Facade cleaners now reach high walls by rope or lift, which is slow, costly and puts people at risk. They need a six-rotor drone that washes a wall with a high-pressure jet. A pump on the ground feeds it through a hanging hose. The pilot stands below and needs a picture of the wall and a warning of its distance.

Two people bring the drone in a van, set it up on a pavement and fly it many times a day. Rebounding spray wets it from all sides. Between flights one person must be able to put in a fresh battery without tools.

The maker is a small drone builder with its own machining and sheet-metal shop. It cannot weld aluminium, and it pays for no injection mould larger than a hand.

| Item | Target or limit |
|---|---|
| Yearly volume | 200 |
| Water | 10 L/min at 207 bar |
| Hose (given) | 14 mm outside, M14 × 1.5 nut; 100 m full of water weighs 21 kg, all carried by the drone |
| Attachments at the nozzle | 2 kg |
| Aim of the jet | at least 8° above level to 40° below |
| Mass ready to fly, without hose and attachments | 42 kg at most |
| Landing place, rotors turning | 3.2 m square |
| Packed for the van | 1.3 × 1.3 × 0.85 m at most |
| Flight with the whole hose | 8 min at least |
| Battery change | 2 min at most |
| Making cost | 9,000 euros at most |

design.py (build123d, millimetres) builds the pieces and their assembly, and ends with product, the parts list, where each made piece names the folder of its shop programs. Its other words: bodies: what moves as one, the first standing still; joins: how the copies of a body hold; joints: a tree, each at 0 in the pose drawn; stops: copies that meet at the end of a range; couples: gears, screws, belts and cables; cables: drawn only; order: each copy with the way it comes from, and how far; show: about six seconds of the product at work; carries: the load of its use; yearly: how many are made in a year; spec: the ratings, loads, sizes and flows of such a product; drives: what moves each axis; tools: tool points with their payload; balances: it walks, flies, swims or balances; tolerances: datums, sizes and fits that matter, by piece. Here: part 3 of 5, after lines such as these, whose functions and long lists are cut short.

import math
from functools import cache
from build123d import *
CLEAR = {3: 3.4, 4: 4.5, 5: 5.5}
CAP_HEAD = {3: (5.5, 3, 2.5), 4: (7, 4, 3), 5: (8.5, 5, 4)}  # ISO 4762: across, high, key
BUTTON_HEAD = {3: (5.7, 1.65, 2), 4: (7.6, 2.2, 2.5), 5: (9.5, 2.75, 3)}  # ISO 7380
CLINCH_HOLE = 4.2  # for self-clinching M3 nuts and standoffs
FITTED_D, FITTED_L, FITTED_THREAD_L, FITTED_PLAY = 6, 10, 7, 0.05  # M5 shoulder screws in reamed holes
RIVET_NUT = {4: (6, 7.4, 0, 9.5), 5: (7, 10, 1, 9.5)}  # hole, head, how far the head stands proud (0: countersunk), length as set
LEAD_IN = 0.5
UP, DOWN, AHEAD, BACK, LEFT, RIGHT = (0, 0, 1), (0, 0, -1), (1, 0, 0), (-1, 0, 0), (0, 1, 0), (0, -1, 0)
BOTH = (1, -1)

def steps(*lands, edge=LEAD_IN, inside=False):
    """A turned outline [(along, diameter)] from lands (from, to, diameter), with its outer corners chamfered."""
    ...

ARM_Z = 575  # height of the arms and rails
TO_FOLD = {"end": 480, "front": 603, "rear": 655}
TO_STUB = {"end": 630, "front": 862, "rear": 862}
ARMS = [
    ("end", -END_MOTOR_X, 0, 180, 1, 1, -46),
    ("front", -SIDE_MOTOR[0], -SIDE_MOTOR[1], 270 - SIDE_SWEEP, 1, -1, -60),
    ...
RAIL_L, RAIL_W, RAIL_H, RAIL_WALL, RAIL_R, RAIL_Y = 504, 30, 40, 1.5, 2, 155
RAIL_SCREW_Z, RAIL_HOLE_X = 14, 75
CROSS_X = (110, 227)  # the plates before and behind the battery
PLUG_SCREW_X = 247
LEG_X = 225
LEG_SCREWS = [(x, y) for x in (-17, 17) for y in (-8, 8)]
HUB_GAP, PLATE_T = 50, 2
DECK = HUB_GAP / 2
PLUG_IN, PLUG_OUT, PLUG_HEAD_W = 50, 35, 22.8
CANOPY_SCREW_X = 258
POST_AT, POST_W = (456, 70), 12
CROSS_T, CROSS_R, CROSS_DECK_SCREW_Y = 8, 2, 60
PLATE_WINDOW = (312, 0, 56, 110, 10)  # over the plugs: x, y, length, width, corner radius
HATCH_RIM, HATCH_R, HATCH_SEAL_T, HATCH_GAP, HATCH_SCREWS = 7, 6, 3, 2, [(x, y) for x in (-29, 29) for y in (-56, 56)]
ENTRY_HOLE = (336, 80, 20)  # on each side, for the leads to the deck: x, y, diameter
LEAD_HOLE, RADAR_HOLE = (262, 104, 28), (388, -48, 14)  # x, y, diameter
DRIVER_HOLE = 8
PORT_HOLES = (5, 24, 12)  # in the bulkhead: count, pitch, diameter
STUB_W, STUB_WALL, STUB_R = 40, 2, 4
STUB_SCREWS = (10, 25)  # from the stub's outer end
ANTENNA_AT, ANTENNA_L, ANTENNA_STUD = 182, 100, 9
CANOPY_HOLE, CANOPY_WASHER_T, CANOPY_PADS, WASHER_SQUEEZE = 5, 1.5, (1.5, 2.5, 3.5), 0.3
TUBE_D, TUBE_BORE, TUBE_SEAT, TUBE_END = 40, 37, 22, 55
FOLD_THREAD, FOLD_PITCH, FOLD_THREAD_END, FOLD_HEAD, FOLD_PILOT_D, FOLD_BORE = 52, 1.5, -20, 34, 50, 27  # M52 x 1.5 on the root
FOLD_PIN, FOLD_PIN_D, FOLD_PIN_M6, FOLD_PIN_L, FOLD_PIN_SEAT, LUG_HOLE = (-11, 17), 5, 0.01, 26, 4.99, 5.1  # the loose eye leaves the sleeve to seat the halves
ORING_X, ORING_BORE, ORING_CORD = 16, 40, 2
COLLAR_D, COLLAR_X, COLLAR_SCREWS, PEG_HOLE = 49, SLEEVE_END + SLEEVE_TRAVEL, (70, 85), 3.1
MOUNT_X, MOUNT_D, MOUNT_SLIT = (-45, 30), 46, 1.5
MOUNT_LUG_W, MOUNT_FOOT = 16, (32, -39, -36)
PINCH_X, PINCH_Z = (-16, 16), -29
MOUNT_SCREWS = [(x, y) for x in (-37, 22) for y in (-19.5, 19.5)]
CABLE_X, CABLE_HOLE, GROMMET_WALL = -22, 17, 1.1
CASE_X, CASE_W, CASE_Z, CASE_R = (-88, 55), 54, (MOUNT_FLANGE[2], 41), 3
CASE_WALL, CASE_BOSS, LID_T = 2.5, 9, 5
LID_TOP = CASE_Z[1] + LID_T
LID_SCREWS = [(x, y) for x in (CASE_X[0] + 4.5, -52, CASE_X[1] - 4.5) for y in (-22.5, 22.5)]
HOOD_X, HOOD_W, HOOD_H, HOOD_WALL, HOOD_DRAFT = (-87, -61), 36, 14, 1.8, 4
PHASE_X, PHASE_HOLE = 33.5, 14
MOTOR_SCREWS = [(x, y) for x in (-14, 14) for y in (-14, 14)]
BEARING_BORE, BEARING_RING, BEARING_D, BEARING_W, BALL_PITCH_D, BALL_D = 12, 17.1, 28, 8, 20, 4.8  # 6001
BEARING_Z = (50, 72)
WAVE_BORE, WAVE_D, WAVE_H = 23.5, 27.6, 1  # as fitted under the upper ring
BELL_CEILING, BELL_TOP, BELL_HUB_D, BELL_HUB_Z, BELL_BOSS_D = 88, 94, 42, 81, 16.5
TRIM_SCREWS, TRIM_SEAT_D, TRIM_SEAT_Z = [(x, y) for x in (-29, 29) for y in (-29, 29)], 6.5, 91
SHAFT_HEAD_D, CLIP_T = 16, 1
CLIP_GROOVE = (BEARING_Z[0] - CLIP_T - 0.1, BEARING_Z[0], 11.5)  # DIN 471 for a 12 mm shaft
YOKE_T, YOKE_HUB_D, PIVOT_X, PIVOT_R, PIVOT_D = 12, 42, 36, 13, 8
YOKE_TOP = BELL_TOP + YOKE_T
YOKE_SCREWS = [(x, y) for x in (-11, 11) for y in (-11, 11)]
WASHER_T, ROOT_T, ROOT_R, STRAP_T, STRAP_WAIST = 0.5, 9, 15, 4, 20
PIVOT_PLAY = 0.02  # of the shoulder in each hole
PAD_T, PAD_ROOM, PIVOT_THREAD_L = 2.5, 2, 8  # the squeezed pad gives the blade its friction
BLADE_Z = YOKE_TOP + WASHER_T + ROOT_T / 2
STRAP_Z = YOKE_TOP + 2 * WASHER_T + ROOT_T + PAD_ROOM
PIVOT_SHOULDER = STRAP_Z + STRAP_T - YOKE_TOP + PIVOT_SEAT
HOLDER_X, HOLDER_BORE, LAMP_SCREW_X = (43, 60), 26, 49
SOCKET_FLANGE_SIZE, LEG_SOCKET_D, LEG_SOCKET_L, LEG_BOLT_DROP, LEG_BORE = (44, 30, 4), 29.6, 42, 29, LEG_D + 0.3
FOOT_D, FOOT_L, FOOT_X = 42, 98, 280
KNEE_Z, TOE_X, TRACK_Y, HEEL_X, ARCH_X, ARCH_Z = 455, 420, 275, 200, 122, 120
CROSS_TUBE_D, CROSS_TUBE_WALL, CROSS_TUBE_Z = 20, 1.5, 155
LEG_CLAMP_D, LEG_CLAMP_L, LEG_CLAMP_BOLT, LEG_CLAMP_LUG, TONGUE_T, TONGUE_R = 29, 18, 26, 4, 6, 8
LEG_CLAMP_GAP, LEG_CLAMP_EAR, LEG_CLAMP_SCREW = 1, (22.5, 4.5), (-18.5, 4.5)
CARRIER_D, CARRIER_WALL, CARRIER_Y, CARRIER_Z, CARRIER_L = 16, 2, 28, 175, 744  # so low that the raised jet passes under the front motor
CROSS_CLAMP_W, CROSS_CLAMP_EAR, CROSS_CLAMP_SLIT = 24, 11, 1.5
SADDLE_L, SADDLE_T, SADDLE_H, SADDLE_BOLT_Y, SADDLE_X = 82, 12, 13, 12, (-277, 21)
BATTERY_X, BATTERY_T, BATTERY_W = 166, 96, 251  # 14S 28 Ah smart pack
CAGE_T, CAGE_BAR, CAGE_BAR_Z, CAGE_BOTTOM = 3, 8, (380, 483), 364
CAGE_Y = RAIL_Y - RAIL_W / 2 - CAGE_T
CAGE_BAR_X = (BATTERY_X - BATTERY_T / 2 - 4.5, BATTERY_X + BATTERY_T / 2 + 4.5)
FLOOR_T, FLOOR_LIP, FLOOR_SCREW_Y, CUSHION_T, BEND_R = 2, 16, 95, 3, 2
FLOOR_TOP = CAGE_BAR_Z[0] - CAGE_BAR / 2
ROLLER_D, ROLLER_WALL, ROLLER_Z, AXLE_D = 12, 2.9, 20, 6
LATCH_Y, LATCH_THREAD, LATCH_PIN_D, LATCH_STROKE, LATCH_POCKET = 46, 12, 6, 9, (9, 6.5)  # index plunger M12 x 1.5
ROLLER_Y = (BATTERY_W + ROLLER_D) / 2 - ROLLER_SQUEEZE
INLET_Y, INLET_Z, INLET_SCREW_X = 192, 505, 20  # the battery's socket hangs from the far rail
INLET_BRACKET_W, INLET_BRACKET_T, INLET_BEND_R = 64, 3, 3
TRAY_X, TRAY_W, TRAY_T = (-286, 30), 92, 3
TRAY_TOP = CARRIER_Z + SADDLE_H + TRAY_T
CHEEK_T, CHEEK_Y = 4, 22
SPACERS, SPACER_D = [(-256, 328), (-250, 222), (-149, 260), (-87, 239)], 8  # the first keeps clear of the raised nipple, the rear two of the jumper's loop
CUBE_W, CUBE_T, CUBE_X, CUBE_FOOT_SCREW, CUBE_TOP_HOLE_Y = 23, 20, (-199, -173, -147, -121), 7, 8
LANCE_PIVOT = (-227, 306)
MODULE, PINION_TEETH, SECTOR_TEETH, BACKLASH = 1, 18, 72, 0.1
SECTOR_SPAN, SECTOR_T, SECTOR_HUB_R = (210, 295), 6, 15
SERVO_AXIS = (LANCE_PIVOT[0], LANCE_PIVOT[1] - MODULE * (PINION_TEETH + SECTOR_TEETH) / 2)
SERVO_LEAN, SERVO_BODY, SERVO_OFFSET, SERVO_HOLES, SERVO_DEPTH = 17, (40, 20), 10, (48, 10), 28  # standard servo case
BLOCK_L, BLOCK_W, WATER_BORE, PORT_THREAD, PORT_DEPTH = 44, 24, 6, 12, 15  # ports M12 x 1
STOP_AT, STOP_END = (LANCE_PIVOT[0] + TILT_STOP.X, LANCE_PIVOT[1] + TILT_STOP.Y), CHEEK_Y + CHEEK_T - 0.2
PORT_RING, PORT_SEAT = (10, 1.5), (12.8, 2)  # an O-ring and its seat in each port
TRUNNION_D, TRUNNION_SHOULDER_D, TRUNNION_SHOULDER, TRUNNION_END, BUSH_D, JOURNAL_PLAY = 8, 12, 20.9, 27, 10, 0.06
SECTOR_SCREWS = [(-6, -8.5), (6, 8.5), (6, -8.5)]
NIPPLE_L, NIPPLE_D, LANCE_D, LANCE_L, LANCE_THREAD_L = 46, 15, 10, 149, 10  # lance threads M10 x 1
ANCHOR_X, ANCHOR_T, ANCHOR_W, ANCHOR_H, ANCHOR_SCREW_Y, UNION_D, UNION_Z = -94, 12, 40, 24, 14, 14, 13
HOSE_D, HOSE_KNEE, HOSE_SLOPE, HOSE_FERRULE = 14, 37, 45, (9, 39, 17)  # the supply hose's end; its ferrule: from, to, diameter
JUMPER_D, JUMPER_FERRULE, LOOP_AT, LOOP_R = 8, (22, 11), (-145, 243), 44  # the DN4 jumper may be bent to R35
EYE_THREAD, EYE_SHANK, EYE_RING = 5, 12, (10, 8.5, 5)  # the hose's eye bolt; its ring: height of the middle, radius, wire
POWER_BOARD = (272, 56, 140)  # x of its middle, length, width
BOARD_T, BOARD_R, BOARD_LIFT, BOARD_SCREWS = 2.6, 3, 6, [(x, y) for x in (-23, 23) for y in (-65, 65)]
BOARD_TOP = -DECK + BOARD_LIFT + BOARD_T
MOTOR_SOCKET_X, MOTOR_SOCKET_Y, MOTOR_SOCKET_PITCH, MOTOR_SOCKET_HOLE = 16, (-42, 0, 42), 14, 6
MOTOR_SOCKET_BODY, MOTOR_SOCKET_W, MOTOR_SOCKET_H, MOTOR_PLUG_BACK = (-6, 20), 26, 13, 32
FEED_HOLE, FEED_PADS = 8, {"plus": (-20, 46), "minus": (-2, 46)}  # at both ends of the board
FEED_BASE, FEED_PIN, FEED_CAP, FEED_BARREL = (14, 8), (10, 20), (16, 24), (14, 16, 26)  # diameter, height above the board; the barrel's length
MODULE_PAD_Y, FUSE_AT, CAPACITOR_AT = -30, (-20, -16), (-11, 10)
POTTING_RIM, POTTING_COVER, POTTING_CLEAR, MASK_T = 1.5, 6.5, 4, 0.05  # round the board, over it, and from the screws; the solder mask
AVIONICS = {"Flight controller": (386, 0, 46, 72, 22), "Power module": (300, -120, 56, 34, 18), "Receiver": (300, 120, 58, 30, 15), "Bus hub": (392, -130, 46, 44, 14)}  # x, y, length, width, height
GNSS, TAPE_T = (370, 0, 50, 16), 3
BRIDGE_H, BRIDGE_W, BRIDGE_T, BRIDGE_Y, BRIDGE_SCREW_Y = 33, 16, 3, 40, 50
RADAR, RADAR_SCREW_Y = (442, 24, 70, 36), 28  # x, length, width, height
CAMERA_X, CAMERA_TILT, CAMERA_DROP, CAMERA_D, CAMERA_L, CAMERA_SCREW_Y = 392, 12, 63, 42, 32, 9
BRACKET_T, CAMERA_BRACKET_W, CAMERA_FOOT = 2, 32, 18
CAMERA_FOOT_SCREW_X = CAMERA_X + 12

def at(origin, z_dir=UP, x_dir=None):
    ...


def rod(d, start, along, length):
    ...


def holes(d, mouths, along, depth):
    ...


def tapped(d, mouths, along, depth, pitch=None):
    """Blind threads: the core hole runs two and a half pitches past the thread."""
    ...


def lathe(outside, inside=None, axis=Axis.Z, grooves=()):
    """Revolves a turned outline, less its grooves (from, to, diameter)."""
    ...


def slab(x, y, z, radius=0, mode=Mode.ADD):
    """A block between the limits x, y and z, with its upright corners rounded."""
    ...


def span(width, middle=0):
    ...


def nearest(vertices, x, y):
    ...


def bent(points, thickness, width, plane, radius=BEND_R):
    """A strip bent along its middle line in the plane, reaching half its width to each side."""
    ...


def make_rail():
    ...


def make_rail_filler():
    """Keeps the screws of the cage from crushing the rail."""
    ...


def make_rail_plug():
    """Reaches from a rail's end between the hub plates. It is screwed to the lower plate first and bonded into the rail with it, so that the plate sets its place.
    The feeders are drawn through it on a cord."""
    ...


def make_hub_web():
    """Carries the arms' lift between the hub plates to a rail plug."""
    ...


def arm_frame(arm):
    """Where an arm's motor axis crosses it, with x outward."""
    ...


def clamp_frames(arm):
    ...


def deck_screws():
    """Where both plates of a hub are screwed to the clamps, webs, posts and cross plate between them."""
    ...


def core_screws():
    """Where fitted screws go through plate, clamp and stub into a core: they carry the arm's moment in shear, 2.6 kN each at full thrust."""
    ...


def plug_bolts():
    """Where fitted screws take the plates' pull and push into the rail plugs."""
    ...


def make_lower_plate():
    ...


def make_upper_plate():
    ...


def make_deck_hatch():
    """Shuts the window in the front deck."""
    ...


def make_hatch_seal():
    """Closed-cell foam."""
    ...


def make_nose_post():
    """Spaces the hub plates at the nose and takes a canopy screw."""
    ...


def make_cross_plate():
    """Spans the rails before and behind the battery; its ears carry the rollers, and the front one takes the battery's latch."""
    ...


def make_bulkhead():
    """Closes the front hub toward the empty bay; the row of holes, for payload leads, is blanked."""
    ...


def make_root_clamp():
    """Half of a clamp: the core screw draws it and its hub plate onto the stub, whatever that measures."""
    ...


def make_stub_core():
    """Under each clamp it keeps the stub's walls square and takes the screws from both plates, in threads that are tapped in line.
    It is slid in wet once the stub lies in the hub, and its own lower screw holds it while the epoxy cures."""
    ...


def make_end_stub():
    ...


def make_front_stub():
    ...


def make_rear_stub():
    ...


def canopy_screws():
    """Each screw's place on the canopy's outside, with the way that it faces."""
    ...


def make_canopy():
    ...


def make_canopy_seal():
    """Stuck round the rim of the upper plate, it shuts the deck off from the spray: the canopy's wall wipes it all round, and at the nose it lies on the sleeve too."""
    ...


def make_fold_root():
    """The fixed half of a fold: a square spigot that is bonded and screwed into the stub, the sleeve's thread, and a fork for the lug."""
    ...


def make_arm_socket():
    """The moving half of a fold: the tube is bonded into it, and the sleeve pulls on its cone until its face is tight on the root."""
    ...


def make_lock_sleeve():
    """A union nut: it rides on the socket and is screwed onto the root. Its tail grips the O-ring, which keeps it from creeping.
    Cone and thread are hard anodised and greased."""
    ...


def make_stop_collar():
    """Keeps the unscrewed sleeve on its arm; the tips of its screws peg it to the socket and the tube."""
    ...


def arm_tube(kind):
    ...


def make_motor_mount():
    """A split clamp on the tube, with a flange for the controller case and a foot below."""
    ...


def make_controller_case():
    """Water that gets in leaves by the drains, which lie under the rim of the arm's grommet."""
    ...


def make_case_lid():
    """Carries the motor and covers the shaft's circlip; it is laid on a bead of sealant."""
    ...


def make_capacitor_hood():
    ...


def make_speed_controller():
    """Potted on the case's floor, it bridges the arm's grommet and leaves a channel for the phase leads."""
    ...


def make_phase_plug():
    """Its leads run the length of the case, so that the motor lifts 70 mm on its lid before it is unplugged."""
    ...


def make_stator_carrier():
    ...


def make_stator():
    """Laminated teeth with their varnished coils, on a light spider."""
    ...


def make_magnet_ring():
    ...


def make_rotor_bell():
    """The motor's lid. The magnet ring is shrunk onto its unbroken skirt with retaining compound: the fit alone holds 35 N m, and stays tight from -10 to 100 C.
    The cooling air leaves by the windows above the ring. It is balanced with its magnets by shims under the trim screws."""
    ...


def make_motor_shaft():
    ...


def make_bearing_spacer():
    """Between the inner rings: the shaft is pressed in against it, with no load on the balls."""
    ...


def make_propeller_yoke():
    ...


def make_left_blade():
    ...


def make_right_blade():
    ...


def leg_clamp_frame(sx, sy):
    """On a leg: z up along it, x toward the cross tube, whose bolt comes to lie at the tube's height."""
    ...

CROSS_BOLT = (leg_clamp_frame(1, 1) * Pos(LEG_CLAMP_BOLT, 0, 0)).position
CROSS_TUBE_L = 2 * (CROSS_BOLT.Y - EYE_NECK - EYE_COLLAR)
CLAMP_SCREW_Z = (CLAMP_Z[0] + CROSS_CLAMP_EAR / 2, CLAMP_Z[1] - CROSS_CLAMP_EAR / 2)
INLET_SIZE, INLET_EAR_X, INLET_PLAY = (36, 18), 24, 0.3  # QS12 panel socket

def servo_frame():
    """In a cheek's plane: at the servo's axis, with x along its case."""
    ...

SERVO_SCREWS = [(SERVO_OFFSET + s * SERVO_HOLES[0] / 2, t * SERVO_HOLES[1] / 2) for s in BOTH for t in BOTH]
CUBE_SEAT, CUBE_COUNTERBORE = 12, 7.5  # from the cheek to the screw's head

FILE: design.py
@cache
def make_hose_anchor():
    """Holds the union between the supply hose and the jumper."""
    with BuildPart() as anchor:
        with BuildSketch(Plane.YZ) as outline:
            Rectangle(ANCHOR_W, ANCHOR_H, align=(Align.CENTER, Align.MIN))
            fillet(outline.vertices().group_by(Axis.Y)[-1], 8)
        extrude(amount=ANCHOR_T / 2, both=True)
        holes(UNION_D + 0.2, [(-ANCHOR_T / 2, 0, UNION_Z)], AHEAD, ANCHOR_T)
        tapped(4, [(0, s * ANCHOR_SCREW_Y, 0) for s in BOTH], UP, 8)
    return anchor.part


UNION_Z_ENDS, HOSE_NUT_Z, JUMPER_NUT_Z = (-24, 28), (19, 31), (-27, -15)
JUMPER_END = JUMPER_NUT_Z[0] - JUMPER_FERRULE[0]
HOSE_WAY = Vector(0, -math.sin(math.radians(HOSE_SLOPE)), math.cos(math.radians(HOSE_SLOPE)))


def make_inlet_union():
    """A bulkhead union, M14 x 1.5 with a sealing cone at both ends."""
    with BuildPart() as union:
        lathe(steps((*UNION_Z_ENDS, UNION_D)), [(z, WATER_BORE) for z in UNION_Z_ENDS])
        with BuildSketch(Plane.XY.offset(ANCHOR_T / 2)):
            RegularPolygon(9.5, 6, major_radius=False)
            Circle(WATER_BORE / 2, mode=Mode.SUBTRACT)
        extrude(amount=7)
    return union.part


def make_jumper_end():
    """The jumper's ferrule and swivel nut: the hose comes off the union here."""
    with BuildPart() as fitting:
        lathe(steps((JUMPER_END, JUMPER_NUT_Z[0] + 1, JUMPER_FERRULE[1])))
        with BuildSketch(Plane.XY.offset(JUMPER_NUT_Z[0])):
            RegularPolygon(8.5, 6, major_radius=False)
        extrude(amount=JUMPER_NUT_Z[1] - JUMPER_NUT_Z[0])
        holes(UNION_D, [(0, 0, JUMPER_NUT_Z[1])], DOWN, JUMPER_NUT_Z[1] - UNION_Z_ENDS[0])
        holes(4, [(0, 0, JUMPER_END)], UP, JUMPER_NUT_Z[1] - JUMPER_END)
    return fitting.part


def make_hose_end():
    """The supply hose's nut, swept elbow and ferrule: the hose leaves it straight, down through the tray."""
    knee, (start, end, d) = Vector(0, 0, HOSE_KNEE), HOSE_FERRULE
    with BuildPart() as fitting:
        with BuildLine() as path:
            FilletPolyline((0, 0, UNION_Z_ENDS[1]), knee, knee + HOSE_WAY * end, radius=12)
        with BuildSketch(Plane.XY.offset(UNION_Z_ENDS[1])):
            Circle(5)
        sweep(path=path.wire())
        add(rod(d, knee + HOSE_WAY * start, HOSE_WAY, end - start))
        with BuildSketch(Plane.XY.offset(HOSE_NUT_Z[0])):
            RegularPolygon(9.5, 6, major_radius=False)
        extrude(amount=HOSE_NUT_Z[1] - HOSE_NUT_Z[0])
        holes(UNION_D, [(0, 0, HOSE_NUT_Z[0])], UP, UNION_Z_ENDS[1] - HOSE_NUT_Z[0])
        with BuildSketch(Plane.XY.offset(UNION_Z_ENDS[1])):
            Circle(WATER_BORE / 2)
        sweep(path=path.wire(), mode=Mode.SUBTRACT)
    return fitting.part


def make_hose_eye():
    """The hose hangs from it by a mesh grip, so that its weight goes into the carriers and not into its end fitting."""
    height, radius, wire = EYE_RING
    with BuildPart() as eye:
        lathe([(-EYE_SHANK, EYE_THREAD - 1), (LEAD_IN - EYE_SHANK, EYE_THREAD), (0, EYE_THREAD), (0, 13), (2, 13), (3, 9)])
        with BuildSketch():
            with Locations((radius, 0)):
                Circle(wire / 2)
        add(Pos(0, 0, height + 1.5) * revolve(axis=Axis.Y, mode=Mode.PRIVATE))
    return eye.part


# ================================================================ electrics
@cache
def make_power_board():
    with BuildPart() as board:
        slab(span(POWER_BOARD[1]), span(POWER_BOARD[2]), (0, BOARD_T), BOARD_R)
        holes(3.2, [(x, y, 0) for x, y in BOARD_SCREWS], UP, BOARD_T)
        holes(MOTOR_SOCKET_HOLE, [(MOTOR_SOCKET_X, y + s * MOTOR_SOCKET_PITCH / 2, 0) for y in MOTOR_SOCKET_Y for s in BOTH], UP, BOARD_T)
        holes(FEED_HOLE, [(x, s * y, 0) for x, y in FEED_PADS.values() for s in BOTH], UP, BOARD_T)
    return board.part


def make_potting():
    """Cast round the soldered board, with only its corners and the sockets' mouths left free."""
    length, width = (size + 2 * POTTING_RIM for size in POWER_BOARD[1:])
    screw_x, screw_y = (v - POTTING_CLEAR for v in BOARD_SCREWS[-1])
    levels = (-BOARD_LIFT, BOARD_T + POTTING_COVER)
    with BuildPart() as resin:
        slab(span(length), span(2 * screw_y), levels, 2)
        slab(span(2 * screw_x), span(width), levels, 2)
        slab(span(POWER_BOARD[1]), span(POWER_BOARD[2]), (-MASK_T, BOARD_T + MASK_T), BOARD_R, Mode.SUBTRACT)
        for y in MOTOR_SOCKET_Y:
            slab([MOTOR_SOCKET_X + x for x in MOTOR_SOCKET_BODY], span(MOTOR_SOCKET_W, y), (BOARD_T, levels[1]), mode=Mode.SUBTRACT)
        holes(FEED_BASE[0], [(x, s * y, BOARD_T) for x, y in FEED_PADS.values() for s in BOTH], UP, POTTING_COVER)
        holes(2.5, [(x, MODULE_PAD_Y, BOARD_T) for x, _ in FEED_PADS.values()], UP, POTTING_COVER)
        slab((FEED_PADS["plus"][0] - 2, FEED_PADS["minus"][0] + 2), span(4, MODULE_PAD_Y), (-1.5, BOARD_T + 2), mode=Mode.SUBTRACT)
        holes(13, [(*CAPACITOR_AT, -3)], UP, levels[1] + 3)
        slab(span(8, FUSE_AT[0]), span(17, FUSE_AT[1]), (BOARD_T, BOARD_T + 5), mode=Mode.SUBTRACT)
    return resin.part


MOTOR_KEY = [(-11.5, 1.5), (8.5, 1.5), (11.5, 4.5), (11.5, 8.5), (8.5, 11.5), (-11.5, 11.5)]


def make_motor_socket():
    """Lies on the board with its mouth to +x. The chamfered side, at +y, is its key and the minus pole."""
    with BuildPart() as socket:
        slab(MOTOR_SOCKET_BODY, span(MOTOR_SOCKET_W), (0, MOTOR_SOCKET_H))
        with BuildSketch(Plane.YZ.offset(MOTOR_SOCKET_BODY[1])):
            Polygon(*MOTOR_KEY, align=None)
        extrude(amount=-12, mode=Mode.SUBTRACT)
    return socket.part


def make_motor_plug():
    with BuildPart() as plug:
        slab((MOTOR_SOCKET_BODY[1], MOTOR_PLUG_BACK), span(MOTOR_SOCKET_W), (0, MOTOR_SOCKET_H), 1.5)
        with BuildSketch(Plane.YZ.offset(MOTOR_SOCKET_BODY[1])):
            Polygon(*MOTOR_KEY, align=None)
            offset(amount=0.02, kind=Kind.INTERSECTION)
        extrude(amount=-11.5)
    return plug.part


def feed_key(pole, grip=0):
    """The shroud of a feed socket; its flat lies on one side for plus (1) and on the other for minus (-1)."""
    with BuildSketch(Plane.XY.offset(FEED_BASE[1])) as shroud:
        Circle(FEED_PIN[0] / 2 - grip)
        with Locations((pole * FEED_PIN[0], 0)):
            Rectangle(FEED_PIN[0] + 2 + 2 * grip, FEED_PIN[0], mode=Mode.SUBTRACT)
    return shroud.sketch

def feed_socket(pole):
    with BuildPart() as socket:
        add(rod(FEED_BASE[0], (0, 0, 0), UP, FEED_BASE[1]))
        extrude(feed_key(pole), FEED_PIN[1] - FEED_BASE[1], dir=UP)
    return socket.part


def feed_plug(pole):
    """Its lead leaves it along +y."""
    d, height, length = FEED_BARREL
    with BuildPart() as plug:
        add([rod(FEED_CAP[0], (0, 0, FEED_BASE[1]), UP, FEED_CAP[1] - FEED_BASE[1]), rod(d, (0, 0, height), LEFT, length)])
        extrude(feed_key(pole, 0.02), FEED_PIN[1] - FEED_BASE[1] + 0.5, dir=UP, mode=Mode.SUBTRACT)
    return plug.part


def make_socket_cap():
    with BuildPart() as cap:
        add(rod(FEED_BASE[0], (0, 0, FEED_BASE[1]), UP, FEED_CAP[1] - FEED_BASE[1] - 2))
        holes(FEED_PIN[0] - 1, [(0, 0, FEED_BASE[1])], UP, FEED_PIN[1] - FEED_BASE[1] + 0.5)
    return cap.part


@cache
def make_antenna_bridge():
    """Lifts the compass over the flight controller to the canopy's crown, 70 mm from the nearest motor leads."""
    foot = BRIDGE_SCREW_Y + 6
    half = [(BRIDGE_Y, BRIDGE_H - BRIDGE_T), (BRIDGE_Y, 0), (foot, 0), (foot, BRIDGE_T), (BRIDGE_Y + BRIDGE_T, BRIDGE_T), (BRIDGE_Y + BRIDGE_T, BRIDGE_H)]
    with BuildPart() as bridge:
        with BuildSketch(Plane.YZ) as arch:
            Polygon(*half, *[(-y, z) for y, z in half[::-1]], align=None)
            fillet([nearest(arch.vertices(), s * y, z) for y, z in (half[0], half[4], half[5]) for s in BOTH], 2)
        extrude(amount=BRIDGE_W / 2, both=True)
        add(rod(GNSS[2] - 10, (0, 0, BRIDGE_H), DOWN, BRIDGE_T))
        holes(CLEAR[3], [(0, s * BRIDGE_SCREW_Y, 0) for s in BOTH], UP, BRIDGE_T)
    return bridge.part


def module(name):
    """A cased unit on its foam pad, with a row of sockets in each end."""
    _, _, length, width, height = AVIONICS[name]
    with BuildPart() as unit:
        slab(span(length - 12), span(width - 12), (0, TAPE_T), 2)
        slab(span(length), span(width), (TAPE_T, TAPE_T + height), 4)
        chamfer(unit.faces().sort_by(Axis.Z)[-1].edges(), 1.5)
        slab(span(length - 16), span(width - 14), (TAPE_T + height - 0.6, TAPE_T + height), 2, Mode.SUBTRACT)
        for s in BOTH:
            slab((s * (length / 2 - 1), s * length), span(width - 10), (TAPE_T + 3, TAPE_T + height - 4), mode=Mode.SUBTRACT)
    return unit.part


def make_satellite_antenna():
    d, height = GNSS[2:]
    with BuildPart() as puck:
        lathe([(0, d - 12), (TAPE_T, d - 12), (TAPE_T, d), (height - 4, d), (height, d - 10)])
    return puck.part


def make_radar():
    _, length, width, height = RADAR
    with BuildPart() as radar:
        slab(span(length), span(width), (-height, 0), 4)
        slab((length / 2 - 1, length), span(width - 14), (-height + 5, -6), mode=Mode.SUBTRACT)
        holes(3, [(0, s * RADAR_SCREW_Y, 0) for s in BOTH], DOWN, 8)
    return radar.part


CAMERA_DOWN = Vector(-math.sin(math.radians(CAMERA_TILT)), 0, -math.cos(math.radians(CAMERA_TILT)))
CAMERA_LOOK = Vector(math.cos(math.radians(CAMERA_TILT)), 0, -math.sin(math.radians(CAMERA_TILT)))
CAMERA_KNEE = Vector(CAMERA_X, 0, -DECK - PLATE_T - BRACKET_T / 2)
CAMERA_AT = CAMERA_KNEE + CAMERA_DOWN * CAMERA_DROP
CAMERA_LEG, CAMERA_LEAD_HOLE = CAMERA_DROP + 20, 9


@cache
def make_camera_bracket():
    toe = CAMERA_KNEE + CAMERA_DOWN * CAMERA_LEG
    with BuildPart() as bracket:
        bent([(CAMERA_X + CAMERA_FOOT, CAMERA_KNEE.Z), (CAMERA_X, CAMERA_KNEE.Z), (toe.X, toe.Z)], BRACKET_T, CAMERA_BRACKET_W, Plane.XZ)
        holes(CLEAR[3], [(CAMERA_FOOT_SCREW_X, s * CAMERA_SCREW_Y, CAMERA_KNEE.Z - 2) for s in BOTH], UP, 4)
        holes(CLEAR[3], [CAMERA_AT + Vector(0, s * CAMERA_SCREW_Y, 0) - CAMERA_LOOK * 2 for s in BOTH], CAMERA_LOOK, 4)
        holes(CAMERA_LEAD_HOLE, [CAMERA_AT - CAMERA_LOOK * 2], CAMERA_LOOK, 4)
    return bracket.part


def make_camera():
    with BuildPart() as camera:
        lathe([(0, CAMERA_D - 4), (2, CAMERA_D), (CAMERA_L - 5, CAMERA_D), (CAMERA_L, CAMERA_D - 8)])
        holes(16, [(0, 0, CAMERA_L)], DOWN, 2)
        holes(6, [(s * 12.5, 0, CAMERA_L) for s in BOTH], DOWN, 1)
        holes(3, [(s * CAMERA_SCREW_Y, 0, 0) for s in BOTH], UP, 8)
    return camera.part


def make_antenna():
    """Screwed from below into a rivet nut; its lead and the lead's small plug pass through the nut, and unplug in the hub."""
    with BuildPart() as antenna:
        lathe([(-ANTENNA_STUD, 5), (0, 5), (0, 9), (18, 9), (20, 6.5), (ANTENNA_L - 20, 7), (ANTENNA_L - 2, 7.5), (ANTENNA_L, 5)])
    return antenna.part


# ================================================================ standard parts
def key_socket(top, key, depth):
    with BuildSketch(Plane.XY.offset(top)) as hexagon:
        RegularPolygon(key / 2, 6, major_radius=False)
    extrude(hexagon.sketch, depth, dir=DOWN, mode=Mode.SUBTRACT)


@cache
def screw(name):
    kind, size = name.split(" M")
    d, length = map(int, size.split("x"))
    across, high, key = (CAP_HEAD if kind == "ISO4762" else BUTTON_HEAD)[d]
    head = [(0.9 * high, across), (high, 0.9 * across)] if kind == "ISO4762" else [(0.15 * high, across), (0.4 * high, 0.9 * across), (0.75 * high, 0.7 * across), (high, 0.5 * across)]
    with BuildPart() as part:
        lathe([(-length, 0.77 * d), (0.12 * d - length, d), (0, d), (0, across), *head])
        key_socket(high, key, 0.55 * high)
    return part.part


@cache
def nut(d, flats, hexagon, height):
    with BuildPart() as part:
        with BuildSketch():
            RegularPolygon(flats / 2, 6, major_radius=False)
        extrude(amount=hexagon)
        add(rod(0.92 * flats, (0, 0, 0), UP, height))
        holes(d, [(0, 0, 0)], UP, height)
    return part.part


def ring(bore, d, height):
    with BuildPart() as part:
        lathe([(0, d), (height, d)], [(0, bore), (height, bore)])
    return part.part


def bearing_ring(outer):
    """One ring of a deep-groove bearing; the row of balls is drawn as a bead on the inner one"""
    with BuildPart() as part:
        add(ring(BEARING_RING, BEARING_D, BEARING_W) if outer else ring(BEARING_BORE, BEARING_RING, BEARING_W))
        with Locations((0, 0, BEARING_W / 2)):
            Torus(BALL_PITCH_D / 2, BALL_D / 2, mode=Mode.SUBTRACT if outer else Mode.ADD)
    return part.part


def pin(d, length):
    with BuildPart() as part:
        lathe(steps((0, length, d), edge=0.1 * d))
    return part.part


def make_clinch_nut():
    with BuildPart() as part:
        lathe([(-0.9, CLINCH_HOLE), (0, CLINCH_HOLE), (0, 6.3), (1.5, 6.3)], [(-0.9, 3), (1.5, 3)])
    return part.part


def rivet_nut(d):
    """A knurled blind rivet nut, set from outside in a wall whose face is z = 0; its bulge behind the wall is left out"""
    hole, head, proud, length = RIVET_NUT[d]
    rim = [(0, hole), (0, head), (proud, head)] if proud else [((hole - head) / 2, hole), (0, head)]
    with BuildPart() as part:
        lathe([(-length, hole - 0.6), (0.3 - length, hole), *rim], [(-length, d), (proud, d)])
    return part.part


def shoulder_screw(d, shoulder, thread_d, thread_l, head_d, key):
    end = -shoulder - thread_l
    with BuildPart() as bolt:
        lathe([(end, thread_d - 1), (end + 0.5, thread_d), (-shoulder, thread_d), (-shoulder, d - 0.6), (0.3 - shoulder, d), (0, d), (0, head_d), (2.2, head_d), (3, head_d - 1.6)])
        key_socket(3, key, 2.5)
    return bolt.part


def make_blade_bolt():
    return shoulder_screw(PIVOT_D - PIVOT_PLAY, PIVOT_SHOULDER, 6, PIVOT_THREAD_L, 13, 4)


@cache
def make_fitted_screw():
    return shoulder_screw(FITTED_D - FITTED_PLAY, FITTED_L, 5, FITTED_THREAD_L, 10, 3)


def make_circlip():
    with BuildPart() as clip:
        with BuildSketch():
            with Locations((0.4, 0)):
                Circle(7.2)
            with Locations((-6.9, 2.2), (-6.9, -2.2)):
                Circle(1.9)
                Circle(0.85, mode=Mode.SUBTRACT)
            Circle(CLIP_GROOVE[2] / 2, mode=Mode.SUBTRACT)
            Rectangle(12, 1, align=(Align.MAX, Align.CENTER), mode=Mode.SUBTRACT)
        extrude(amount=CLIP_T)
    return clip.part


def o_ring(bore, cord):
    with BuildPart() as seal:
        Torus((bore + cord) / 2, cord / 2)
    return seal.part


def grommet(hole, wall):
    """A rubber sleeve whose flange stands on z = 0, and whose bead springs out behind the wall."""
    bore = hole - 2 * GROMMET_WALL
    with BuildPart() as sleeve:
        lathe([(-wall - 1.5, hole - 0.6), (-wall, hole + 1), (-wall, hole + 0.3), (0, hole + 0.3), (0, hole + 4), (1.2, hole + 3)], [(-wall - 1.5, bore), (0.6, bore), (1.2, bore + 1.2)])
    return sleeve.part


def blanking_plug(hole):
    """A soft plug whose flange stands on z = 0."""
    with BuildPart() as plug:
        lathe([(-5, hole - 0.6), (-4, hole + 0.4), (0, hole + 0.4), (0, hole + 3), (1.2, hole + 2)])
        holes(hole - 3, [(0, 0, -5)], UP, 5)
    return plug.part


def make_tube_cap():
    bore = CARRIER_D - 2 * CARRIER_WALL
    with BuildPart() as cap:
        ribs = [point for z in (-10, -7, -4) for point in ((z, bore - 1), (z + 2, bore + 0.6), (z + 2.5, bore + 0.6), (z + 2.5, bore - 1))]
        lathe([*ribs, (0, bore - 1), (0, CARRIER_D), (1.5, CARRIER_D), (2.5, CARRIER_D - 3)])
        holes(bore - 3, [(0, 0, -10)], UP, 10)
    return cap.part


def make_bush():
    with BuildPart() as bush:
        lathe([(-1, 15), (0, 15), (0, BUSH_D + 0.04), (CHEEK_T, BUSH_D + 0.04)], [(-1, TRUNNION_D + 0.02), (CHEEK_T, TRUNNION_D + 0.02)])
    return bush.part


# ================================================================ where each copy stands
HUBS = [Location((0, 0, ARM_Z), (0, 0, 180)), Location((0, 0, ARM_Z))]  # front, rear
NOSE, TAIL = HUBS
SIDES = (-1, 1)  # near, far
MOTORS = [arm_frame(arm) for arm in ARMS]
FOLDS = [m * Pos(-TO_FOLD[arm[0]], 0, 0) * Rot(0 if arm[4] > 0 else 180, 0, 0) for m, arm in zip(MOTORS, ARMS)]
STUBS = [m * Pos(-TO_STUB[arm[0]], 0, 0) for m, arm in zip(MOTORS, ARMS)]
ROTORS = [Location((arm[1], arm[2], ARM_Z), (0, 0, arm[6])) for arm in ARMS]
PIVOTS = [r * Rot(0, 0, turn) * Pos(PIVOT_X, 0, 0) for r in ROTORS for turn in (0, 180)]
LEGS = [Location((sx * LEG_X, sy * RAIL_Y, ARM_Z - RAIL_H / 2), (0, 0, 90 - 90 * sy)) for sy in SIDES for sx in SIDES]
LEG_CLAMPS = [leg_clamp_frame(sx, sy) for sy in SIDES for sx in SIDES]
CLAMP_HALVES = [frame * Rot(turn, 0, 0) for frame in LEG_CLAMPS for turn in (0, 180)]
CROSS_CLAMPS = [Pos(sx * CROSS_BOLT.X, sy * CARRIER_Y, CROSS_TUBE_Z) for sx in SIDES for sy in SIDES]
BOARDS = [hub * Pos(POWER_BOARD[0], 0, BOARD_TOP - BOARD_T) for hub in HUBS]
UPRIGHT = Rot(90, 0, 0)  # stands a flat piece up, with its z toward the near side
LANCE = Pos(LANCE_PIVOT[0], 0, LANCE_PIVOT[1])
SERVO = Pos(0, -CHEEK_Y - CHEEK_T, 0) * UPRIGHT * servo_frame()
SERVO_OUTPUT = SERVO * Rot(0, 0, 180 / PINION_TEETH - SERVO_LEAN)  # a gap of the pinion faces the sector
PINION = Pos(SERVO_AXIS[0], 0, SERVO_AXIS[1]) * at((0, 0, 0), LEFT, SERVO_OUTPUT.x_axis.direction)
CUBES = [Location((x, s * (CHEEK_Y + CHEEK_T), TRAY_TOP), (0, 0, 90 - 90 * s)) for s in SIDES for x in CUBE_X]
LANCE_X = -BLOCK_L / 2 - NIPPLE_L + LANCE_THREAD_L
COUPLER = LANCE * at((LANCE_X - LANCE_L + LANCE_THREAD_L, 0, 0), BACK)
UNION = at((ANCHOR_X, 0, TRAY_TOP + UNION_Z), AHEAD, LEFT)
INLET = Pos(BATTERY_X, INLET_Y, INLET_Z)
LATCH = at((CROSS_X[0] - CROSS_T / 2, LATCH_Y, ARM_Z), AHEAD)
HOSE_EYE = at((SADDLE_X[1], 0, CARRIER_Z - SADDLE_H), DOWN, AHEAD)
HATCH = NOSE * Pos(*PLATE_WINDOW[:2], DECK + PLATE_T)
BRIDGE = NOSE * Pos(*GNSS[:2], DECK + PLATE_T)
# On each board the far end, then the near one: the front board's far end is spare, and the rear board's takes the battery
FEEDS = {pole: [board * Pos(x, s * t * y, BOARD_T) * Rot(0, 0, 90 - 90 * s * t) for board, t in zip(BOARDS, SIDES) for s in BOTH] for pole, (x, y) in FEED_PADS.items()}
CAMERA = NOSE * at(CAMERA_AT + CAMERA_LOOK * BRACKET_T / 2, CAMERA_LOOK, LEFT)
LUG_Y = TONGUE_T / 2 + LEG_CLAMP_LUG
OF_KIND = {kind: [i for i, arm in enumerate(ARMS) if arm[0] == kind] for kind in TO_FOLD}
OF_HAND = {hand: [2 * i + k for i, arm in enumerate(ARMS) if arm[5] == hand for k in (0, 1)] for hand in BOTH}


def each(frames, *places):
    return [frame * place for frame in frames for place in places or [Location()]]


def flanks(xs, half):
    return [at((x, s * half, 0), (0, s, 0)) for s in BOTH for x in xs]


PLACES = {
    "Rail": [Pos(0, s * RAIL_Y, ARM_Z) for s in SIDES],
    "Rail plug": [hub * Pos(0, s * t * RAIL_Y, 0) for s in SIDES for hub, t in zip(HUBS, SIDES)],
    "Rail filler": [Pos(CROSS_X[0], s * RAIL_Y, ARM_Z) for s in SIDES],
    "Cross plate": [Pos(x, 0, ARM_Z) for x in CROSS_X],
    "Bulkhead": [NOSE * Pos(CROSS_X[1], 0, 0)],
    "Cross plate screw": [at((x, s * (RAIL_Y + RAIL_W / 2), ARM_Z + t * RAIL_SCREW_Z), (0, s, 0)) for s in SIDES for x in CROSS_X for t in BOTH],
    "Plug screw": [at((PLUG_SCREW_X, s * (RAIL_Y + RAIL_W / 2), ARM_Z + t * RAIL_SCREW_Z), (0, s, 0)) for s in SIDES for t in BOTH],
    "Lower plate": each(HUBS, Pos(0, 0, -DECK - PLATE_T)),
    "Upper plate": each(HUBS, Pos(0, 0, DECK)),
    "Lower deck screw": each(HUBS, *[at((x, y, -DECK - PLATE_T), DOWN) for x, y in deck_screws()]),
    "Upper deck screw": each(HUBS, *[Pos(x, y, DECK + PLATE_T) for x, y in deck_screws()]),
    "Lower core screw": each(HUBS, *[at((x, y, -DECK - PLATE_T), DOWN) for x, y in core_screws()]),
    "Upper core screw": each(HUBS, *[Pos(x, y, DECK + PLATE_T) for x, y in core_screws()]),
    "Lower plug bolt": each(HUBS, *[at((x, y, -DECK - PLATE_T), DOWN) for x, y in plug_bolts()]),
    "Upper plug bolt": each(HUBS, *[Pos(x, y, DECK + PLATE_T) for x, y in plug_bolts()]),
    "Port plug": [NOSE * at((CROSS_X[1] - CROSS_T / 2, (k - (PORT_HOLES[0] - 1) / 2) * PORT_HOLES[1], 0), BACK) for k in range(PORT_HOLES[0])],
    "Deck plug": [TAIL * at((*RADAR_HOLE[:2], -DECK - PLATE_T), DOWN)],
    "Hub web": each(HUBS, *[Pos(0, s * RAIL_Y, 0) for s in BOTH]),
    "Nose post": each(HUBS, *[Pos(POST_AT[0], s * POST_AT[1], 0) for s in BOTH]),
    "Root clamp": [frame * Rot(turn, 0, 0) for arm in ARMS for turn in (0, 180) for frame in clamp_frames(arm)],
    "Stub core": [frame for arm in ARMS for frame in clamp_frames(arm)],
    **{f"{kind.capitalize()} stub": [STUBS[i] for i in OF_KIND[kind]] for kind in OF_KIND},
    "Canopy": HUBS,
    "Canopy seal": each(HUBS, Pos(0, 0, DECK + PLATE_T)),
    "Thin pad": each(HUBS, *[at((CANOPY_SCREW_X, s * (RAIL_Y + PLUG_HEAD_W / 2), RAIL_SCREW_Z), (0, s, 0)) for s in BOTH]),
    "Thick pad": each(HUBS, *[at((CANOPY_SCREW_X, s * (RAIL_Y + PLUG_HEAD_W / 2), -RAIL_SCREW_Z), (0, s, 0)) for s in BOTH]),
    "Nose pad": each(HUBS, *[at((POST_AT[0] + POST_W / 2, s * POST_AT[1], 0), AHEAD) for s in BOTH]),
    "Hatch seal": [HATCH],
    "Deck hatch": [HATCH * Pos(0, 0, HATCH_GAP)],
    "Hatch screw": [HATCH * Pos(x, y, HATCH_GAP + PLATE_T) for x, y in HATCH_SCREWS],
    "Hatch nut": [HATCH * at((x, y, -PLATE_T), DOWN) for x, y in HATCH_SCREWS],
    "Entry grommet": [NOSE * Pos(ENTRY_HOLE[0], s * ENTRY_HOLE[1], DECK + PLATE_T) for s in BOTH],
    "Vent plug": [NOSE * Pos(RADAR[0], s * RADAR_SCREW_Y, DECK + PLATE_T) for s in BOTH],
    "Sealing washer": each(HUBS, *[at(place, way) for place, way in canopy_screws()]),
    "Canopy screw": each(HUBS, *[at(place, way) * Pos(0, 0, CANOPY_WASHER_T - WASHER_SQUEEZE) for place, way in canopy_screws()]),
    # arms
    "Fold root": FOLDS,
    "Fold root screw": each(FOLDS, *flanks([-FOLD_HEAD - s for s in STUB_SCREWS], STUB_W / 2)),
    "Fold pin": each(FOLDS, Pos(*FOLD_PIN, -FOLD_PIN_L / 2)),
    "Arm socket": FOLDS,
    "Sleeve ring": each(FOLDS, at((ORING_X, 0, 0), AHEAD)),
    "Lock sleeve": FOLDS,
    "Stop collar": FOLDS,
    "Collar screw": each(FOLDS, *flanks(COLLAR_SCREWS, COLLAR_D / 2)),
    **{f"{kind.capitalize()} arm tube": [MOTORS[i] for i in OF_KIND[kind]] for kind in OF_KIND},
    # drive units
    "Motor mount": MOTORS,
    "Pinch screw": each(MOTORS, *[at((x, MOUNT_LUG_W / 2, PINCH_Z), LEFT) for x in PINCH_X]),
    "Locating screw": each(MOTORS, *flanks([0], MOUNT_D / 2)),
    "Controller case": MOTORS,
    "Case screw": each(MOTORS, *[Pos(x, y, CASE_Z[0] + CASE_WALL) for x, y in MOUNT_SCREWS]),
    "Arm grommet": each(MOTORS, Pos(CABLE_X, 0, CASE_Z[0] + CASE_WALL)),
    "Speed controller": MOTORS,
    "Phase plug": MOTORS,
    "Case lid": each(MOTORS, Pos(0, 0, CASE_Z[1])),
    "Lid screw": each(MOTORS, *[Pos(x, y, LID_TOP) for x, y in LID_SCREWS]),
    "Capacitor hood": each(MOTORS, Pos(sum(HOOD_X) / 2, 0, LID_TOP)),
    "Stator carrier": MOTORS,
    "Motor screw": each(MOTORS, *[at((x, y, CASE_Z[1]), DOWN) for x, y in MOTOR_SCREWS]),
    "Stator": MOTORS,
    "Bearing outer ring": each(MOTORS, *[Pos(0, 0, z) for z in BEARING_Z]),
    "Bearing inner ring": each(ROTORS, *[Pos(0, 0, z) for z in BEARING_Z]),
    "Bearing spacer": ROTORS,
    "Wave washer": each(MOTORS, Pos(0, 0, BEARING_Z[1] - WAVE_H)),
    "Trim screw": each(ROTORS, *[Pos(x, y, TRIM_SEAT_Z) for x, y in TRIM_SCREWS]),
    "Rotor bell": ROTORS,
    "Magnet ring": ROTORS,
    "Motor shaft": ROTORS,
    "Circlip": each(ROTORS, Pos(0, 0, BEARING_Z[0] - CLIP_T)),
    "Propeller yoke": each(ROTORS, Pos(0, 0, BELL_TOP)),
    "Yoke screw": each(ROTORS, *[Pos(x, y, YOKE_TOP) for x, y in YOKE_SCREWS]),
    "Blade washer": [pivot * Pos(0, 0, z) for z in (YOKE_TOP, BLADE_Z + ROOT_T / 2) for pivot in PIVOTS],
    "Left blade": [PIVOTS[k] * Pos(0, 0, BLADE_Z) for k in OF_HAND[1]],
    "Right blade": [PIVOTS[k] * Pos(0, 0, BLADE_Z) for k in OF_HAND[-1]],
    "Blade bush": each(PIVOTS, Pos(0, 0, BLADE_Z - ROOT_T / 2 + 0.1)),
    "Blade pad": each(PIVOTS, Pos(0, 0, STRAP_Z - PAD_T)),
    "Propeller strap": each(ROTORS, Pos(0, 0, STRAP_Z)),
    "Blade bolt": each(PIVOTS, Pos(0, 0, STRAP_Z + STRAP_T)),
    "Lamp holder": MOTORS,
    "Lamp screw": each(MOTORS, *flanks([LAMP_SCREW_X], TUBE_D / 2)),
    "Lamp board": each(MOTORS, at((HOLDER_X[1], 0, 0), AHEAD, LEFT)),
    "Lamp dome": each(MOTORS, at((TUBE_END, 0, 0), AHEAD, LEFT)),
    # landing gear
    "Leg socket": LEGS,
    "Leg socket screw": each(LEGS, *[at((x, y, -SOCKET_FLANGE_SIZE[2]), DOWN) for x, y in LEG_SCREWS]),
    "Leg plug": each(LEGS, Pos(0, 0, -SOCKET_FLANGE_SIZE[2])),
    "Leg bolt": each(LEGS, at((0, LEG_SOCKET_D / 2, -LEG_BOLT_DROP), LEFT)),
    "Landing hoop": [Rot(0, 0, 180), Location()],
    "Foot": [at((sx * FOOT_X, sy * TRACK_Y, FOOT_D / 2), AHEAD) for sy in SIDES for sx in SIDES],
    "Leg clamp": CLAMP_HALVES,
    "Leg clamp screw": each(CLAMP_HALVES, at((LEG_CLAMP_SCREW[0], LEG_CLAMP_EAR[1], LEG_CLAMP_SCREW[1]), LEFT)),
    "Leg clamp bolt": each(LEG_CLAMPS, at((LEG_CLAMP_BOLT, LUG_Y, 0), LEFT)),
    "Leg clamp nut": each(LEG_CLAMPS, at((LEG_CLAMP_BOLT, -LUG_Y, 0), RIGHT)),
    "Eye end": [at((sx * CROSS_BOLT.X, sy * CROSS_TUBE_L / 2, CROSS_TUBE_Z), (0, -sy, 0), leg_clamp_frame(sx, sy).y_axis.direction.cross(Vector(0, -sy, 0))) for sy in SIDES for sx in SIDES],
    "Cross tube": [at((s * CROSS_BOLT.X, 0, CROSS_TUBE_Z), LEFT) for s in SIDES],
    "Cross clamp": CROSS_CLAMPS,
    "Cross clamp screw": each(CROSS_CLAMPS, at((CROSS_CLAMP_W / 2, 0, CLAMP_SCREW_Z[0]), AHEAD), at((0, CROSS_CLAMP_W / 2, CLAMP_SCREW_Z[1]), LEFT)),
    "Carrier tube": [at((0, s * CARRIER_Y, CARRIER_Z), AHEAD) for s in SIDES],
    "Tube cap": [at((t * CARRIER_L / 2, s * CARRIER_Y, CARRIER_Z), (t, 0, 0)) for s in SIDES for t in SIDES],
    "Tray saddle": [Pos(x, 0, CARRIER_Z) * Rot(turn, 0, 0) for turn in (0, 180) for x in SADDLE_X],
    "Saddle bolt": [Pos(x, s * SADDLE_BOLT_Y, TRAY_TOP) for x in SADDLE_X for s in BOTH],
    "Saddle nut": [at((x, s * SADDLE_BOLT_Y, CARRIER_Z - SADDLE_H), DOWN) for x in SADDLE_X for s in BOTH],
    # battery bay
    "Cage side": [Pos(0, s * (CAGE_Y + CAGE_T / 2), 0) * UPRIGHT for s in SIDES],
    "Cage bar": [Location((x, 0, z), (0, 0, turn)) for z in CAGE_BAR_Z for x, turn in zip(CAGE_BAR_X, (180, 0))],
    "Cage screw": [at((x, s * (CAGE_Y + CAGE_T), z), (0, s, 0)) for s in SIDES for z in CAGE_BAR_Z for x in CAGE_BAR_X],
    "Cage floor": [Pos(BATTERY_X, 0, FLOOR_TOP)],
    "Floor screw": [at((x, s * FLOOR_SCREW_Y, FLOOR_TOP - FLOOR_T), DOWN) for x in CAGE_BAR_X for s in BOTH],
    "Battery cushion": [Pos(BATTERY_X, 0, FLOOR_TOP)],
    "Guide roller": [at((sum(CROSS_X) / 2, s * ROLLER_Y, ARM_Z + ROLLER_Z), AHEAD) for s in SIDES],
    "Roller axle": [at((CROSS_X[0] + CROSS_T / 2, s * ROLLER_Y, ARM_Z + ROLLER_Z), AHEAD) for s in SIDES],
    "Axle screw": [at((x + t * CROSS_T / 2, s * ROLLER_Y, ARM_Z + ROLLER_Z), (t, 0, 0)) for x, t in zip(CROSS_X, SIDES) for s in SIDES],
    "Inlet bracket": [Pos(BATTERY_X, 0, 0)],
    "Rail nut": [at((BATTERY_X + s * INLET_SCREW_X, RAIL_Y + RAIL_W / 2, ARM_Z), LEFT) for s in BOTH],
    "Inlet bracket screw": [at((BATTERY_X + s * INLET_SCREW_X, RAIL_Y + RAIL_W / 2 + INLET_BRACKET_T, ARM_Z), LEFT) for s in BOTH],
    "Socket nut": [INLET * at((s * INLET_EAR_X, 0, -INLET_BRACKET_T), DOWN) for s in BOTH],
    "Battery socket": [INLET],
    "Socket screw": [INLET * Pos(s * INLET_EAR_X, 0, 3) for s in BOTH],
    "Battery plug": [INLET],
    "Battery": [Pos(BATTERY_X, 0, 0)],
    "Latch body": [LATCH],
    "Latch pin": [LATCH],
    # lance unit
    "Tray": [Pos(0, 0, TRAY_TOP - TRAY_T)],
    "Servo cheek": [Pos(0, -CHEEK_Y - CHEEK_T / 2, 0) * UPRIGHT],
    "Plain cheek": [Pos(0, CHEEK_Y + CHEEK_T / 2, 0) * UPRIGHT],
    "Cheek spacer": [at((x, -CHEEK_Y, z), LEFT) for x, z in SPACERS],
    "Spacer screw": [at((x, s * (CHEEK_Y + CHEEK_T), z), (0, s, 0)) for s in SIDES for x, z in SPACERS],
    "Corner cube": CUBES,
    "Cube screw": each(CUBES, at((0, CUBE_SEAT, CUBE_W / 2), LEFT)),
    "Tray screw": each(CUBES, at((CUBE_FOOT_SCREW, CUBE_T / 2, -TRAY_T), DOWN)) + [at((ANCHOR_X, s * ANCHOR_SCREW_Y, TRAY_TOP - TRAY_T), DOWN) for s in BOTH],
    "Pivot bush": [LANCE * at((0, s * CHEEK_Y, 0), (0, s, 0)) for s in SIDES] + [PINION * Pos(0, 0, CHEEK_Y)],
    "Swivel block": [LANCE],
    "Port ring": [LANCE * at((s * (BLOCK_L - PORT_SEAT[1]) / 2, 0, 0), (s, 0, 0)) for s in SIDES],
    "Tilt sector": [LANCE * Pos(0, BLOCK_W / 2 + SECTOR_T, 0) * UPRIGHT],
    "Sector screw": [LANCE * at((x, BLOCK_W / 2 + SECTOR_T, z), LEFT) for x, z in SECTOR_SCREWS],
    "Servo": [SERVO],
    "Servo output": [SERVO_OUTPUT],
    "Servo screw": [SERVO * Pos(x, y, 3) for x, y in SERVO_SCREWS],
    "Stop pin": [at((STOP_AT[0], 0, STOP_AT[1]), LEFT)],
    "Stop screw": [at((STOP_AT[0], s * (CHEEK_Y + CHEEK_T), STOP_AT[1]), (0, s, 0)) for s in SIDES],
    "Tilt pinion": [PINION],
    "Lance nipple": [LANCE * at((-BLOCK_L / 2, 0, 0), BACK, UP)],
    "Lance": [LANCE * at((LANCE_X, 0, 0), BACK)],
    "Quick coupler": [COUPLER],
    "Nozzle tip": [COUPLER],
    "Swivel elbow": [LANCE * Pos(BLOCK_L / 2, 0, 0)],
    "Hose anchor": [Pos(ANCHOR_X, 0, TRAY_TOP)],
    "Inlet union": [UNION],
    "Union nut": [UNION * at((0, 0, -ANCHOR_T / 2), DOWN, AHEAD)],
    "Jumper end": [UNION],
    "Hose end": [UNION],
    "Hose eye": [HOSE_EYE],
    # electrics
    "Power board": BOARDS,
    "Board standoff": each(BOARDS, *[Pos(x, y, -BOARD_LIFT - PLATE_T) for x, y in BOARD_SCREWS]),
    "Board screw": each(BOARDS, *[Pos(x, y, BOARD_T) for x, y in BOARD_SCREWS]),
    "Motor socket": each(BOARDS, *[Pos(MOTOR_SOCKET_X, y, BOARD_T) for y in MOTOR_SOCKET_Y]),
    "Motor plug": each(BOARDS, *[Pos(MOTOR_SOCKET_X, y, BOARD_T) for y in MOTOR_SOCKET_Y]),
    **{f"{pole.capitalize()} socket": FEEDS[pole] for pole in FEEDS},
    **{f"{pole.capitalize()} plug": FEEDS[pole][1:] for pole in FEEDS},
    "Socket cap": [FEEDS[pole][0] for pole in FEEDS],
    "Potting": BOARDS,
    **{name: [NOSE * Pos(*size[:2], DECK + PLATE_T)] for name, size in AVIONICS.items()},
    "Antenna bridge": [BRIDGE],
    "Bridge screw": [BRIDGE * Pos(0, s * BRIDGE_SCREW_Y, BRIDGE_T) for s in BOTH],
    "Bridge nut": [BRIDGE * at((0, s * BRIDGE_SCREW_Y, -PLATE_T), DOWN) for s in BOTH],
    "Satellite antenna": [BRIDGE * Pos(0, 0, BRIDGE_H)],
    "Lead grommet": each(HUBS, Pos(*LEAD_HOLE[:2], -DECK)),
    "Small grommet": each(MOTORS, at((PHASE_X, 0, CASE_Z[1]), DOWN)),
    "Deck grommet": [NOSE * Pos(*RADAR_HOLE[:2], z) for z in (-DECK, DECK + PLATE_T)],
    "Radar": [NOSE * Pos(RADAR[0], 0, -DECK - PLATE_T)],
    "Radar screw": [NOSE * Pos(RADAR[0], s * RADAR_SCREW_Y, -DECK) for s in BOTH],
    "Bracket nut": [NOSE * Pos(CAMERA_FOOT_SCREW_X, s * CAMERA_SCREW_Y, -DECK) for s in BOTH],
    "Camera bracket": [NOSE],
    "Bracket screw": [NOSE * at((CAMERA_FOOT_SCREW_X, s * CAMERA_SCREW_Y, -DECK - PLATE_T - BRACKET_T), DOWN) for s in BOTH],
    "Camera": [CAMERA],
    "Camera screw": [CAMERA * at((s * CAMERA_SCREW_Y, 0, -BRACKET_T), DOWN) for s in BOTH],
    "Antenna": [STUBS[i] * at((ANTENNA_AT, 0, -STUB_W / 2 - RIVET_NUT[5][2]), DOWN) for i in OF_KIND["front"]],
    "Antenna nut": [STUBS[i] * at((ANTENNA_AT, 0, -STUB_W / 2), DOWN) for i in OF_KIND["front"]],
}

# Every screw that has no lock nut is set with medium-strength threadlocker
SCREWS = {
    "Cross plate screw": "ISO4762 M3x40", "Plug screw": "ISO4762 M3x8", "Lower deck screw": "ISO7380 M4x10", "Upper deck screw": "ISO7380 M4x10",
    "Canopy screw": "ISO7380 M4x16", "Fold root screw": "ISO7380 M4x6", "Collar screw": "ISO7380 M3x6",
    "Pinch screw": "ISO4762 M4x16", "Locating screw": "ISO7380 M3x4", "Case screw": "ISO7380 M4x8", "Lid screw": "ISO7380 M3x12",
    "Motor screw": "ISO7380 M4x10", "Yoke screw": "ISO4762 M4x20", "Lamp screw": "ISO7380 M3x6", "Leg socket screw": "ISO4762 M4x12",
    "Leg bolt": "ISO7380 M4x16", "Leg clamp bolt": "ISO7380 M5x25", "Cross clamp screw": "ISO4762 M4x20", "Saddle bolt": "ISO7380 M4x35",
    "Cage screw": "ISO7380 M3x10", "Floor screw": "ISO7380 M3x8", "Axle screw": "ISO7380 M3x14", "Inlet bracket screw": "ISO7380 M4x12",
    "Socket screw": "ISO7380 M3x8", "Spacer screw": "ISO7380 M4x10", "Cube screw": "ISO4762 M4x16", "Tray screw": "ISO7380 M4x10",
    "Sector screw": "ISO7380 M3x12", "Servo screw": "ISO7380 M3x6", "Board screw": "ISO7380 M3x8", "Radar screw": "ISO7380 M3x8",
    "Bracket screw": "ISO7380 M3x6", "Camera screw": "ISO7380 M3x8", "Leg clamp screw": "ISO7380 M3x8",
    "Trim screw": "ISO7380 M3x4", "Stop screw": "ISO7380 M4x8", "Bridge screw": "ISO7380 M3x8", "Hatch screw": "ISO7380 M3x8",
}
FITTED_SCREWS = ("Lower core screw", "Upper core screw", "Lower plug bolt", "Upper plug bolt")


def placed(name, piece=None):
    piece = piece or screw(SCREWS[name])
    return [place * piece for place in PLACES[name]]


if __name__ == "__main__":
    assembly = Compound(children=[
        *placed("Rail", make_rail()),  # Rail
        *placed("Rail plug", make_rail_plug()),  # Rail plug
        *placed("Rail filler", make_rail_filler()),  # Rail filler
        *placed("Cross plate", make_cross_plate()),  # Cross plate
        *placed("Bulkhead", make_bulkhead()),  # Bulkhead
        *placed("Cross plate screw"),  # Cross plate screw
        *placed("Plug screw"),  # Plug screw
        *placed("Lower plate", make_lower_plate()),  # Lower plate
        *placed("Upper plate", make_upper_plate()),  # Upper plate
        *placed("Lower deck screw"),  # Lower deck screw
        *placed("Upper deck screw"),  # Upper deck screw
        *placed("Lower core screw", make_fitted_screw()),  # Lower core screw
        *placed("Upper core screw", make_fitted_screw()),  # Upper core screw
        *placed("Lower plug bolt", make_fitted_screw()),  # Lower plug bolt
        *placed("Upper plug bolt", make_fitted_screw()),  # Upper plug bolt
        *placed("Port plug", blanking_plug(PORT_HOLES[2])),  # Port plug
        *placed("Deck plug", blanking_plug(RADAR_HOLE[2])),  # Deck plug
        *placed("Hub web", make_hub_web()),  # Hub web
        *placed("Nose post", make_nose_post()),  # Nose post
        *placed("Root clamp", make_root_clamp()),  # Root clamp
        *placed("Stub core", make_stub_core()),  # Stub core
        *placed("End stub", make_end_stub()),  # End stub
        *placed("Front stub", make_front_stub()),  # Front stub
        *placed("Rear stub", make_rear_stub()),  # Rear stub
        *placed("Canopy", make_canopy()),  # Canopy
        *placed("Canopy seal", make_canopy_seal()),  # Canopy seal
        *placed("Thin pad", ring(4.1, 10, CANOPY_PADS[0])),  # Thin pad
        *placed("Thick pad", ring(4.1, 10, CANOPY_PADS[1])),  # Thick pad
        *placed("Nose pad", ring(4.1, 10, CANOPY_PADS[2])),  # Nose pad
        *placed("Hatch seal", make_hatch_seal()),  # Hatch seal
        *placed("Deck hatch", make_deck_hatch()),  # Deck hatch
        *placed("Hatch screw"),  # Hatch screw
        *placed("Hatch nut", make_clinch_nut()),  # Hatch nut
        *placed("Entry grommet", grommet(ENTRY_HOLE[2], PLATE_T)),  # Entry grommet
        *placed("Vent plug", blanking_plug(DRIVER_HOLE)),  # Vent plug
        *placed("Sealing washer", ring(4.1, 10, CANOPY_WASHER_T)),  # Sealing washer
        *placed("Canopy screw"),  # Canopy screw
        *placed("Fold root", make_fold_root()),  # Fold root
        *placed("Fold root screw"),  # Fold root screw
        *placed("Fold pin", pin(FOLD_PIN_D + FOLD_PIN_M6, FOLD_PIN_L)),  # Fold pin
        *placed("Arm socket", make_arm_socket()),  # Arm socket
        *placed("Sleeve ring", o_ring(ORING_BORE, ORING_CORD)),  # Sleeve ring
        *placed("Lock sleeve", make_lock_sleeve()),  # Lock sleeve
        *placed("Stop collar", make_stop_collar()),  # Stop collar
        *placed("Collar screw"),  # Collar screw
        *placed("End arm tube", arm_tube("end")),  # End arm tube
        *placed("Front arm tube", arm_tube("front")),  # Front arm tube
        *placed("Rear arm tube", arm_tube("rear")),  # Rear arm tube
        *placed("Motor mount", make_motor_mount()),  # Motor mount
        *placed("Pinch screw"),  # Pinch screw
        *placed("Locating screw"),  # Locating screw
        *placed("Controller case", make_controller_case()),  # Controller case
        *placed("Case screw"),  # Case screw
        *placed("Arm grommet", grommet(CABLE_HOLE, 7)),  # Arm grommet
        *placed("Speed controller", make_speed_controller()),  # Speed controller
        *placed("Phase plug", make_phase_plug()),  # Phase plug
        *placed("Case lid", make_case_lid()),  # Case lid
        *placed("Lid screw"),  # Lid screw
        *placed("Capacitor hood", make_capacitor_hood()),  # Capacitor hood
        *placed("Stator carrier", make_stator_carrier()),  # Stator carrier
        *placed("Motor screw"),  # Motor screw
        *placed("Stator", make_stator()),  # Stator
        *placed("Bearing outer ring", bearing_ring(True)),  # Bearing outer ring
        *placed("Bearing inner ring", bearing_ring(False)),  # Bearing inner ring
        *placed("Bearing spacer", make_bearing_spacer()),  # Bearing spacer
        *placed("Wave washer", ring(WAVE_BORE, WAVE_D, WAVE_H)),  # Wave washer
        *placed("Trim screw"),  # Trim screw
        *placed("Rotor bell", make_rotor_bell()),  # Rotor bell
        *placed("Magnet ring", make_magnet_ring()),  # Magnet ring
        *placed("Motor shaft", make_motor_shaft()),  # Motor shaft
        *placed("Circlip", make_circlip()),  # Circlip
        *placed("Propeller yoke", make_propeller_yoke()),  # Propeller yoke
        *placed("Yoke screw"),  # Yoke screw
        *placed("Blade washer", ring(PIVOT_D + 0.2, 24, WASHER_T)),  # Blade washer
        *placed("Left blade", make_left_blade()),  # Left blade
        *placed("Right blade", make_right_blade()),  # Right blade
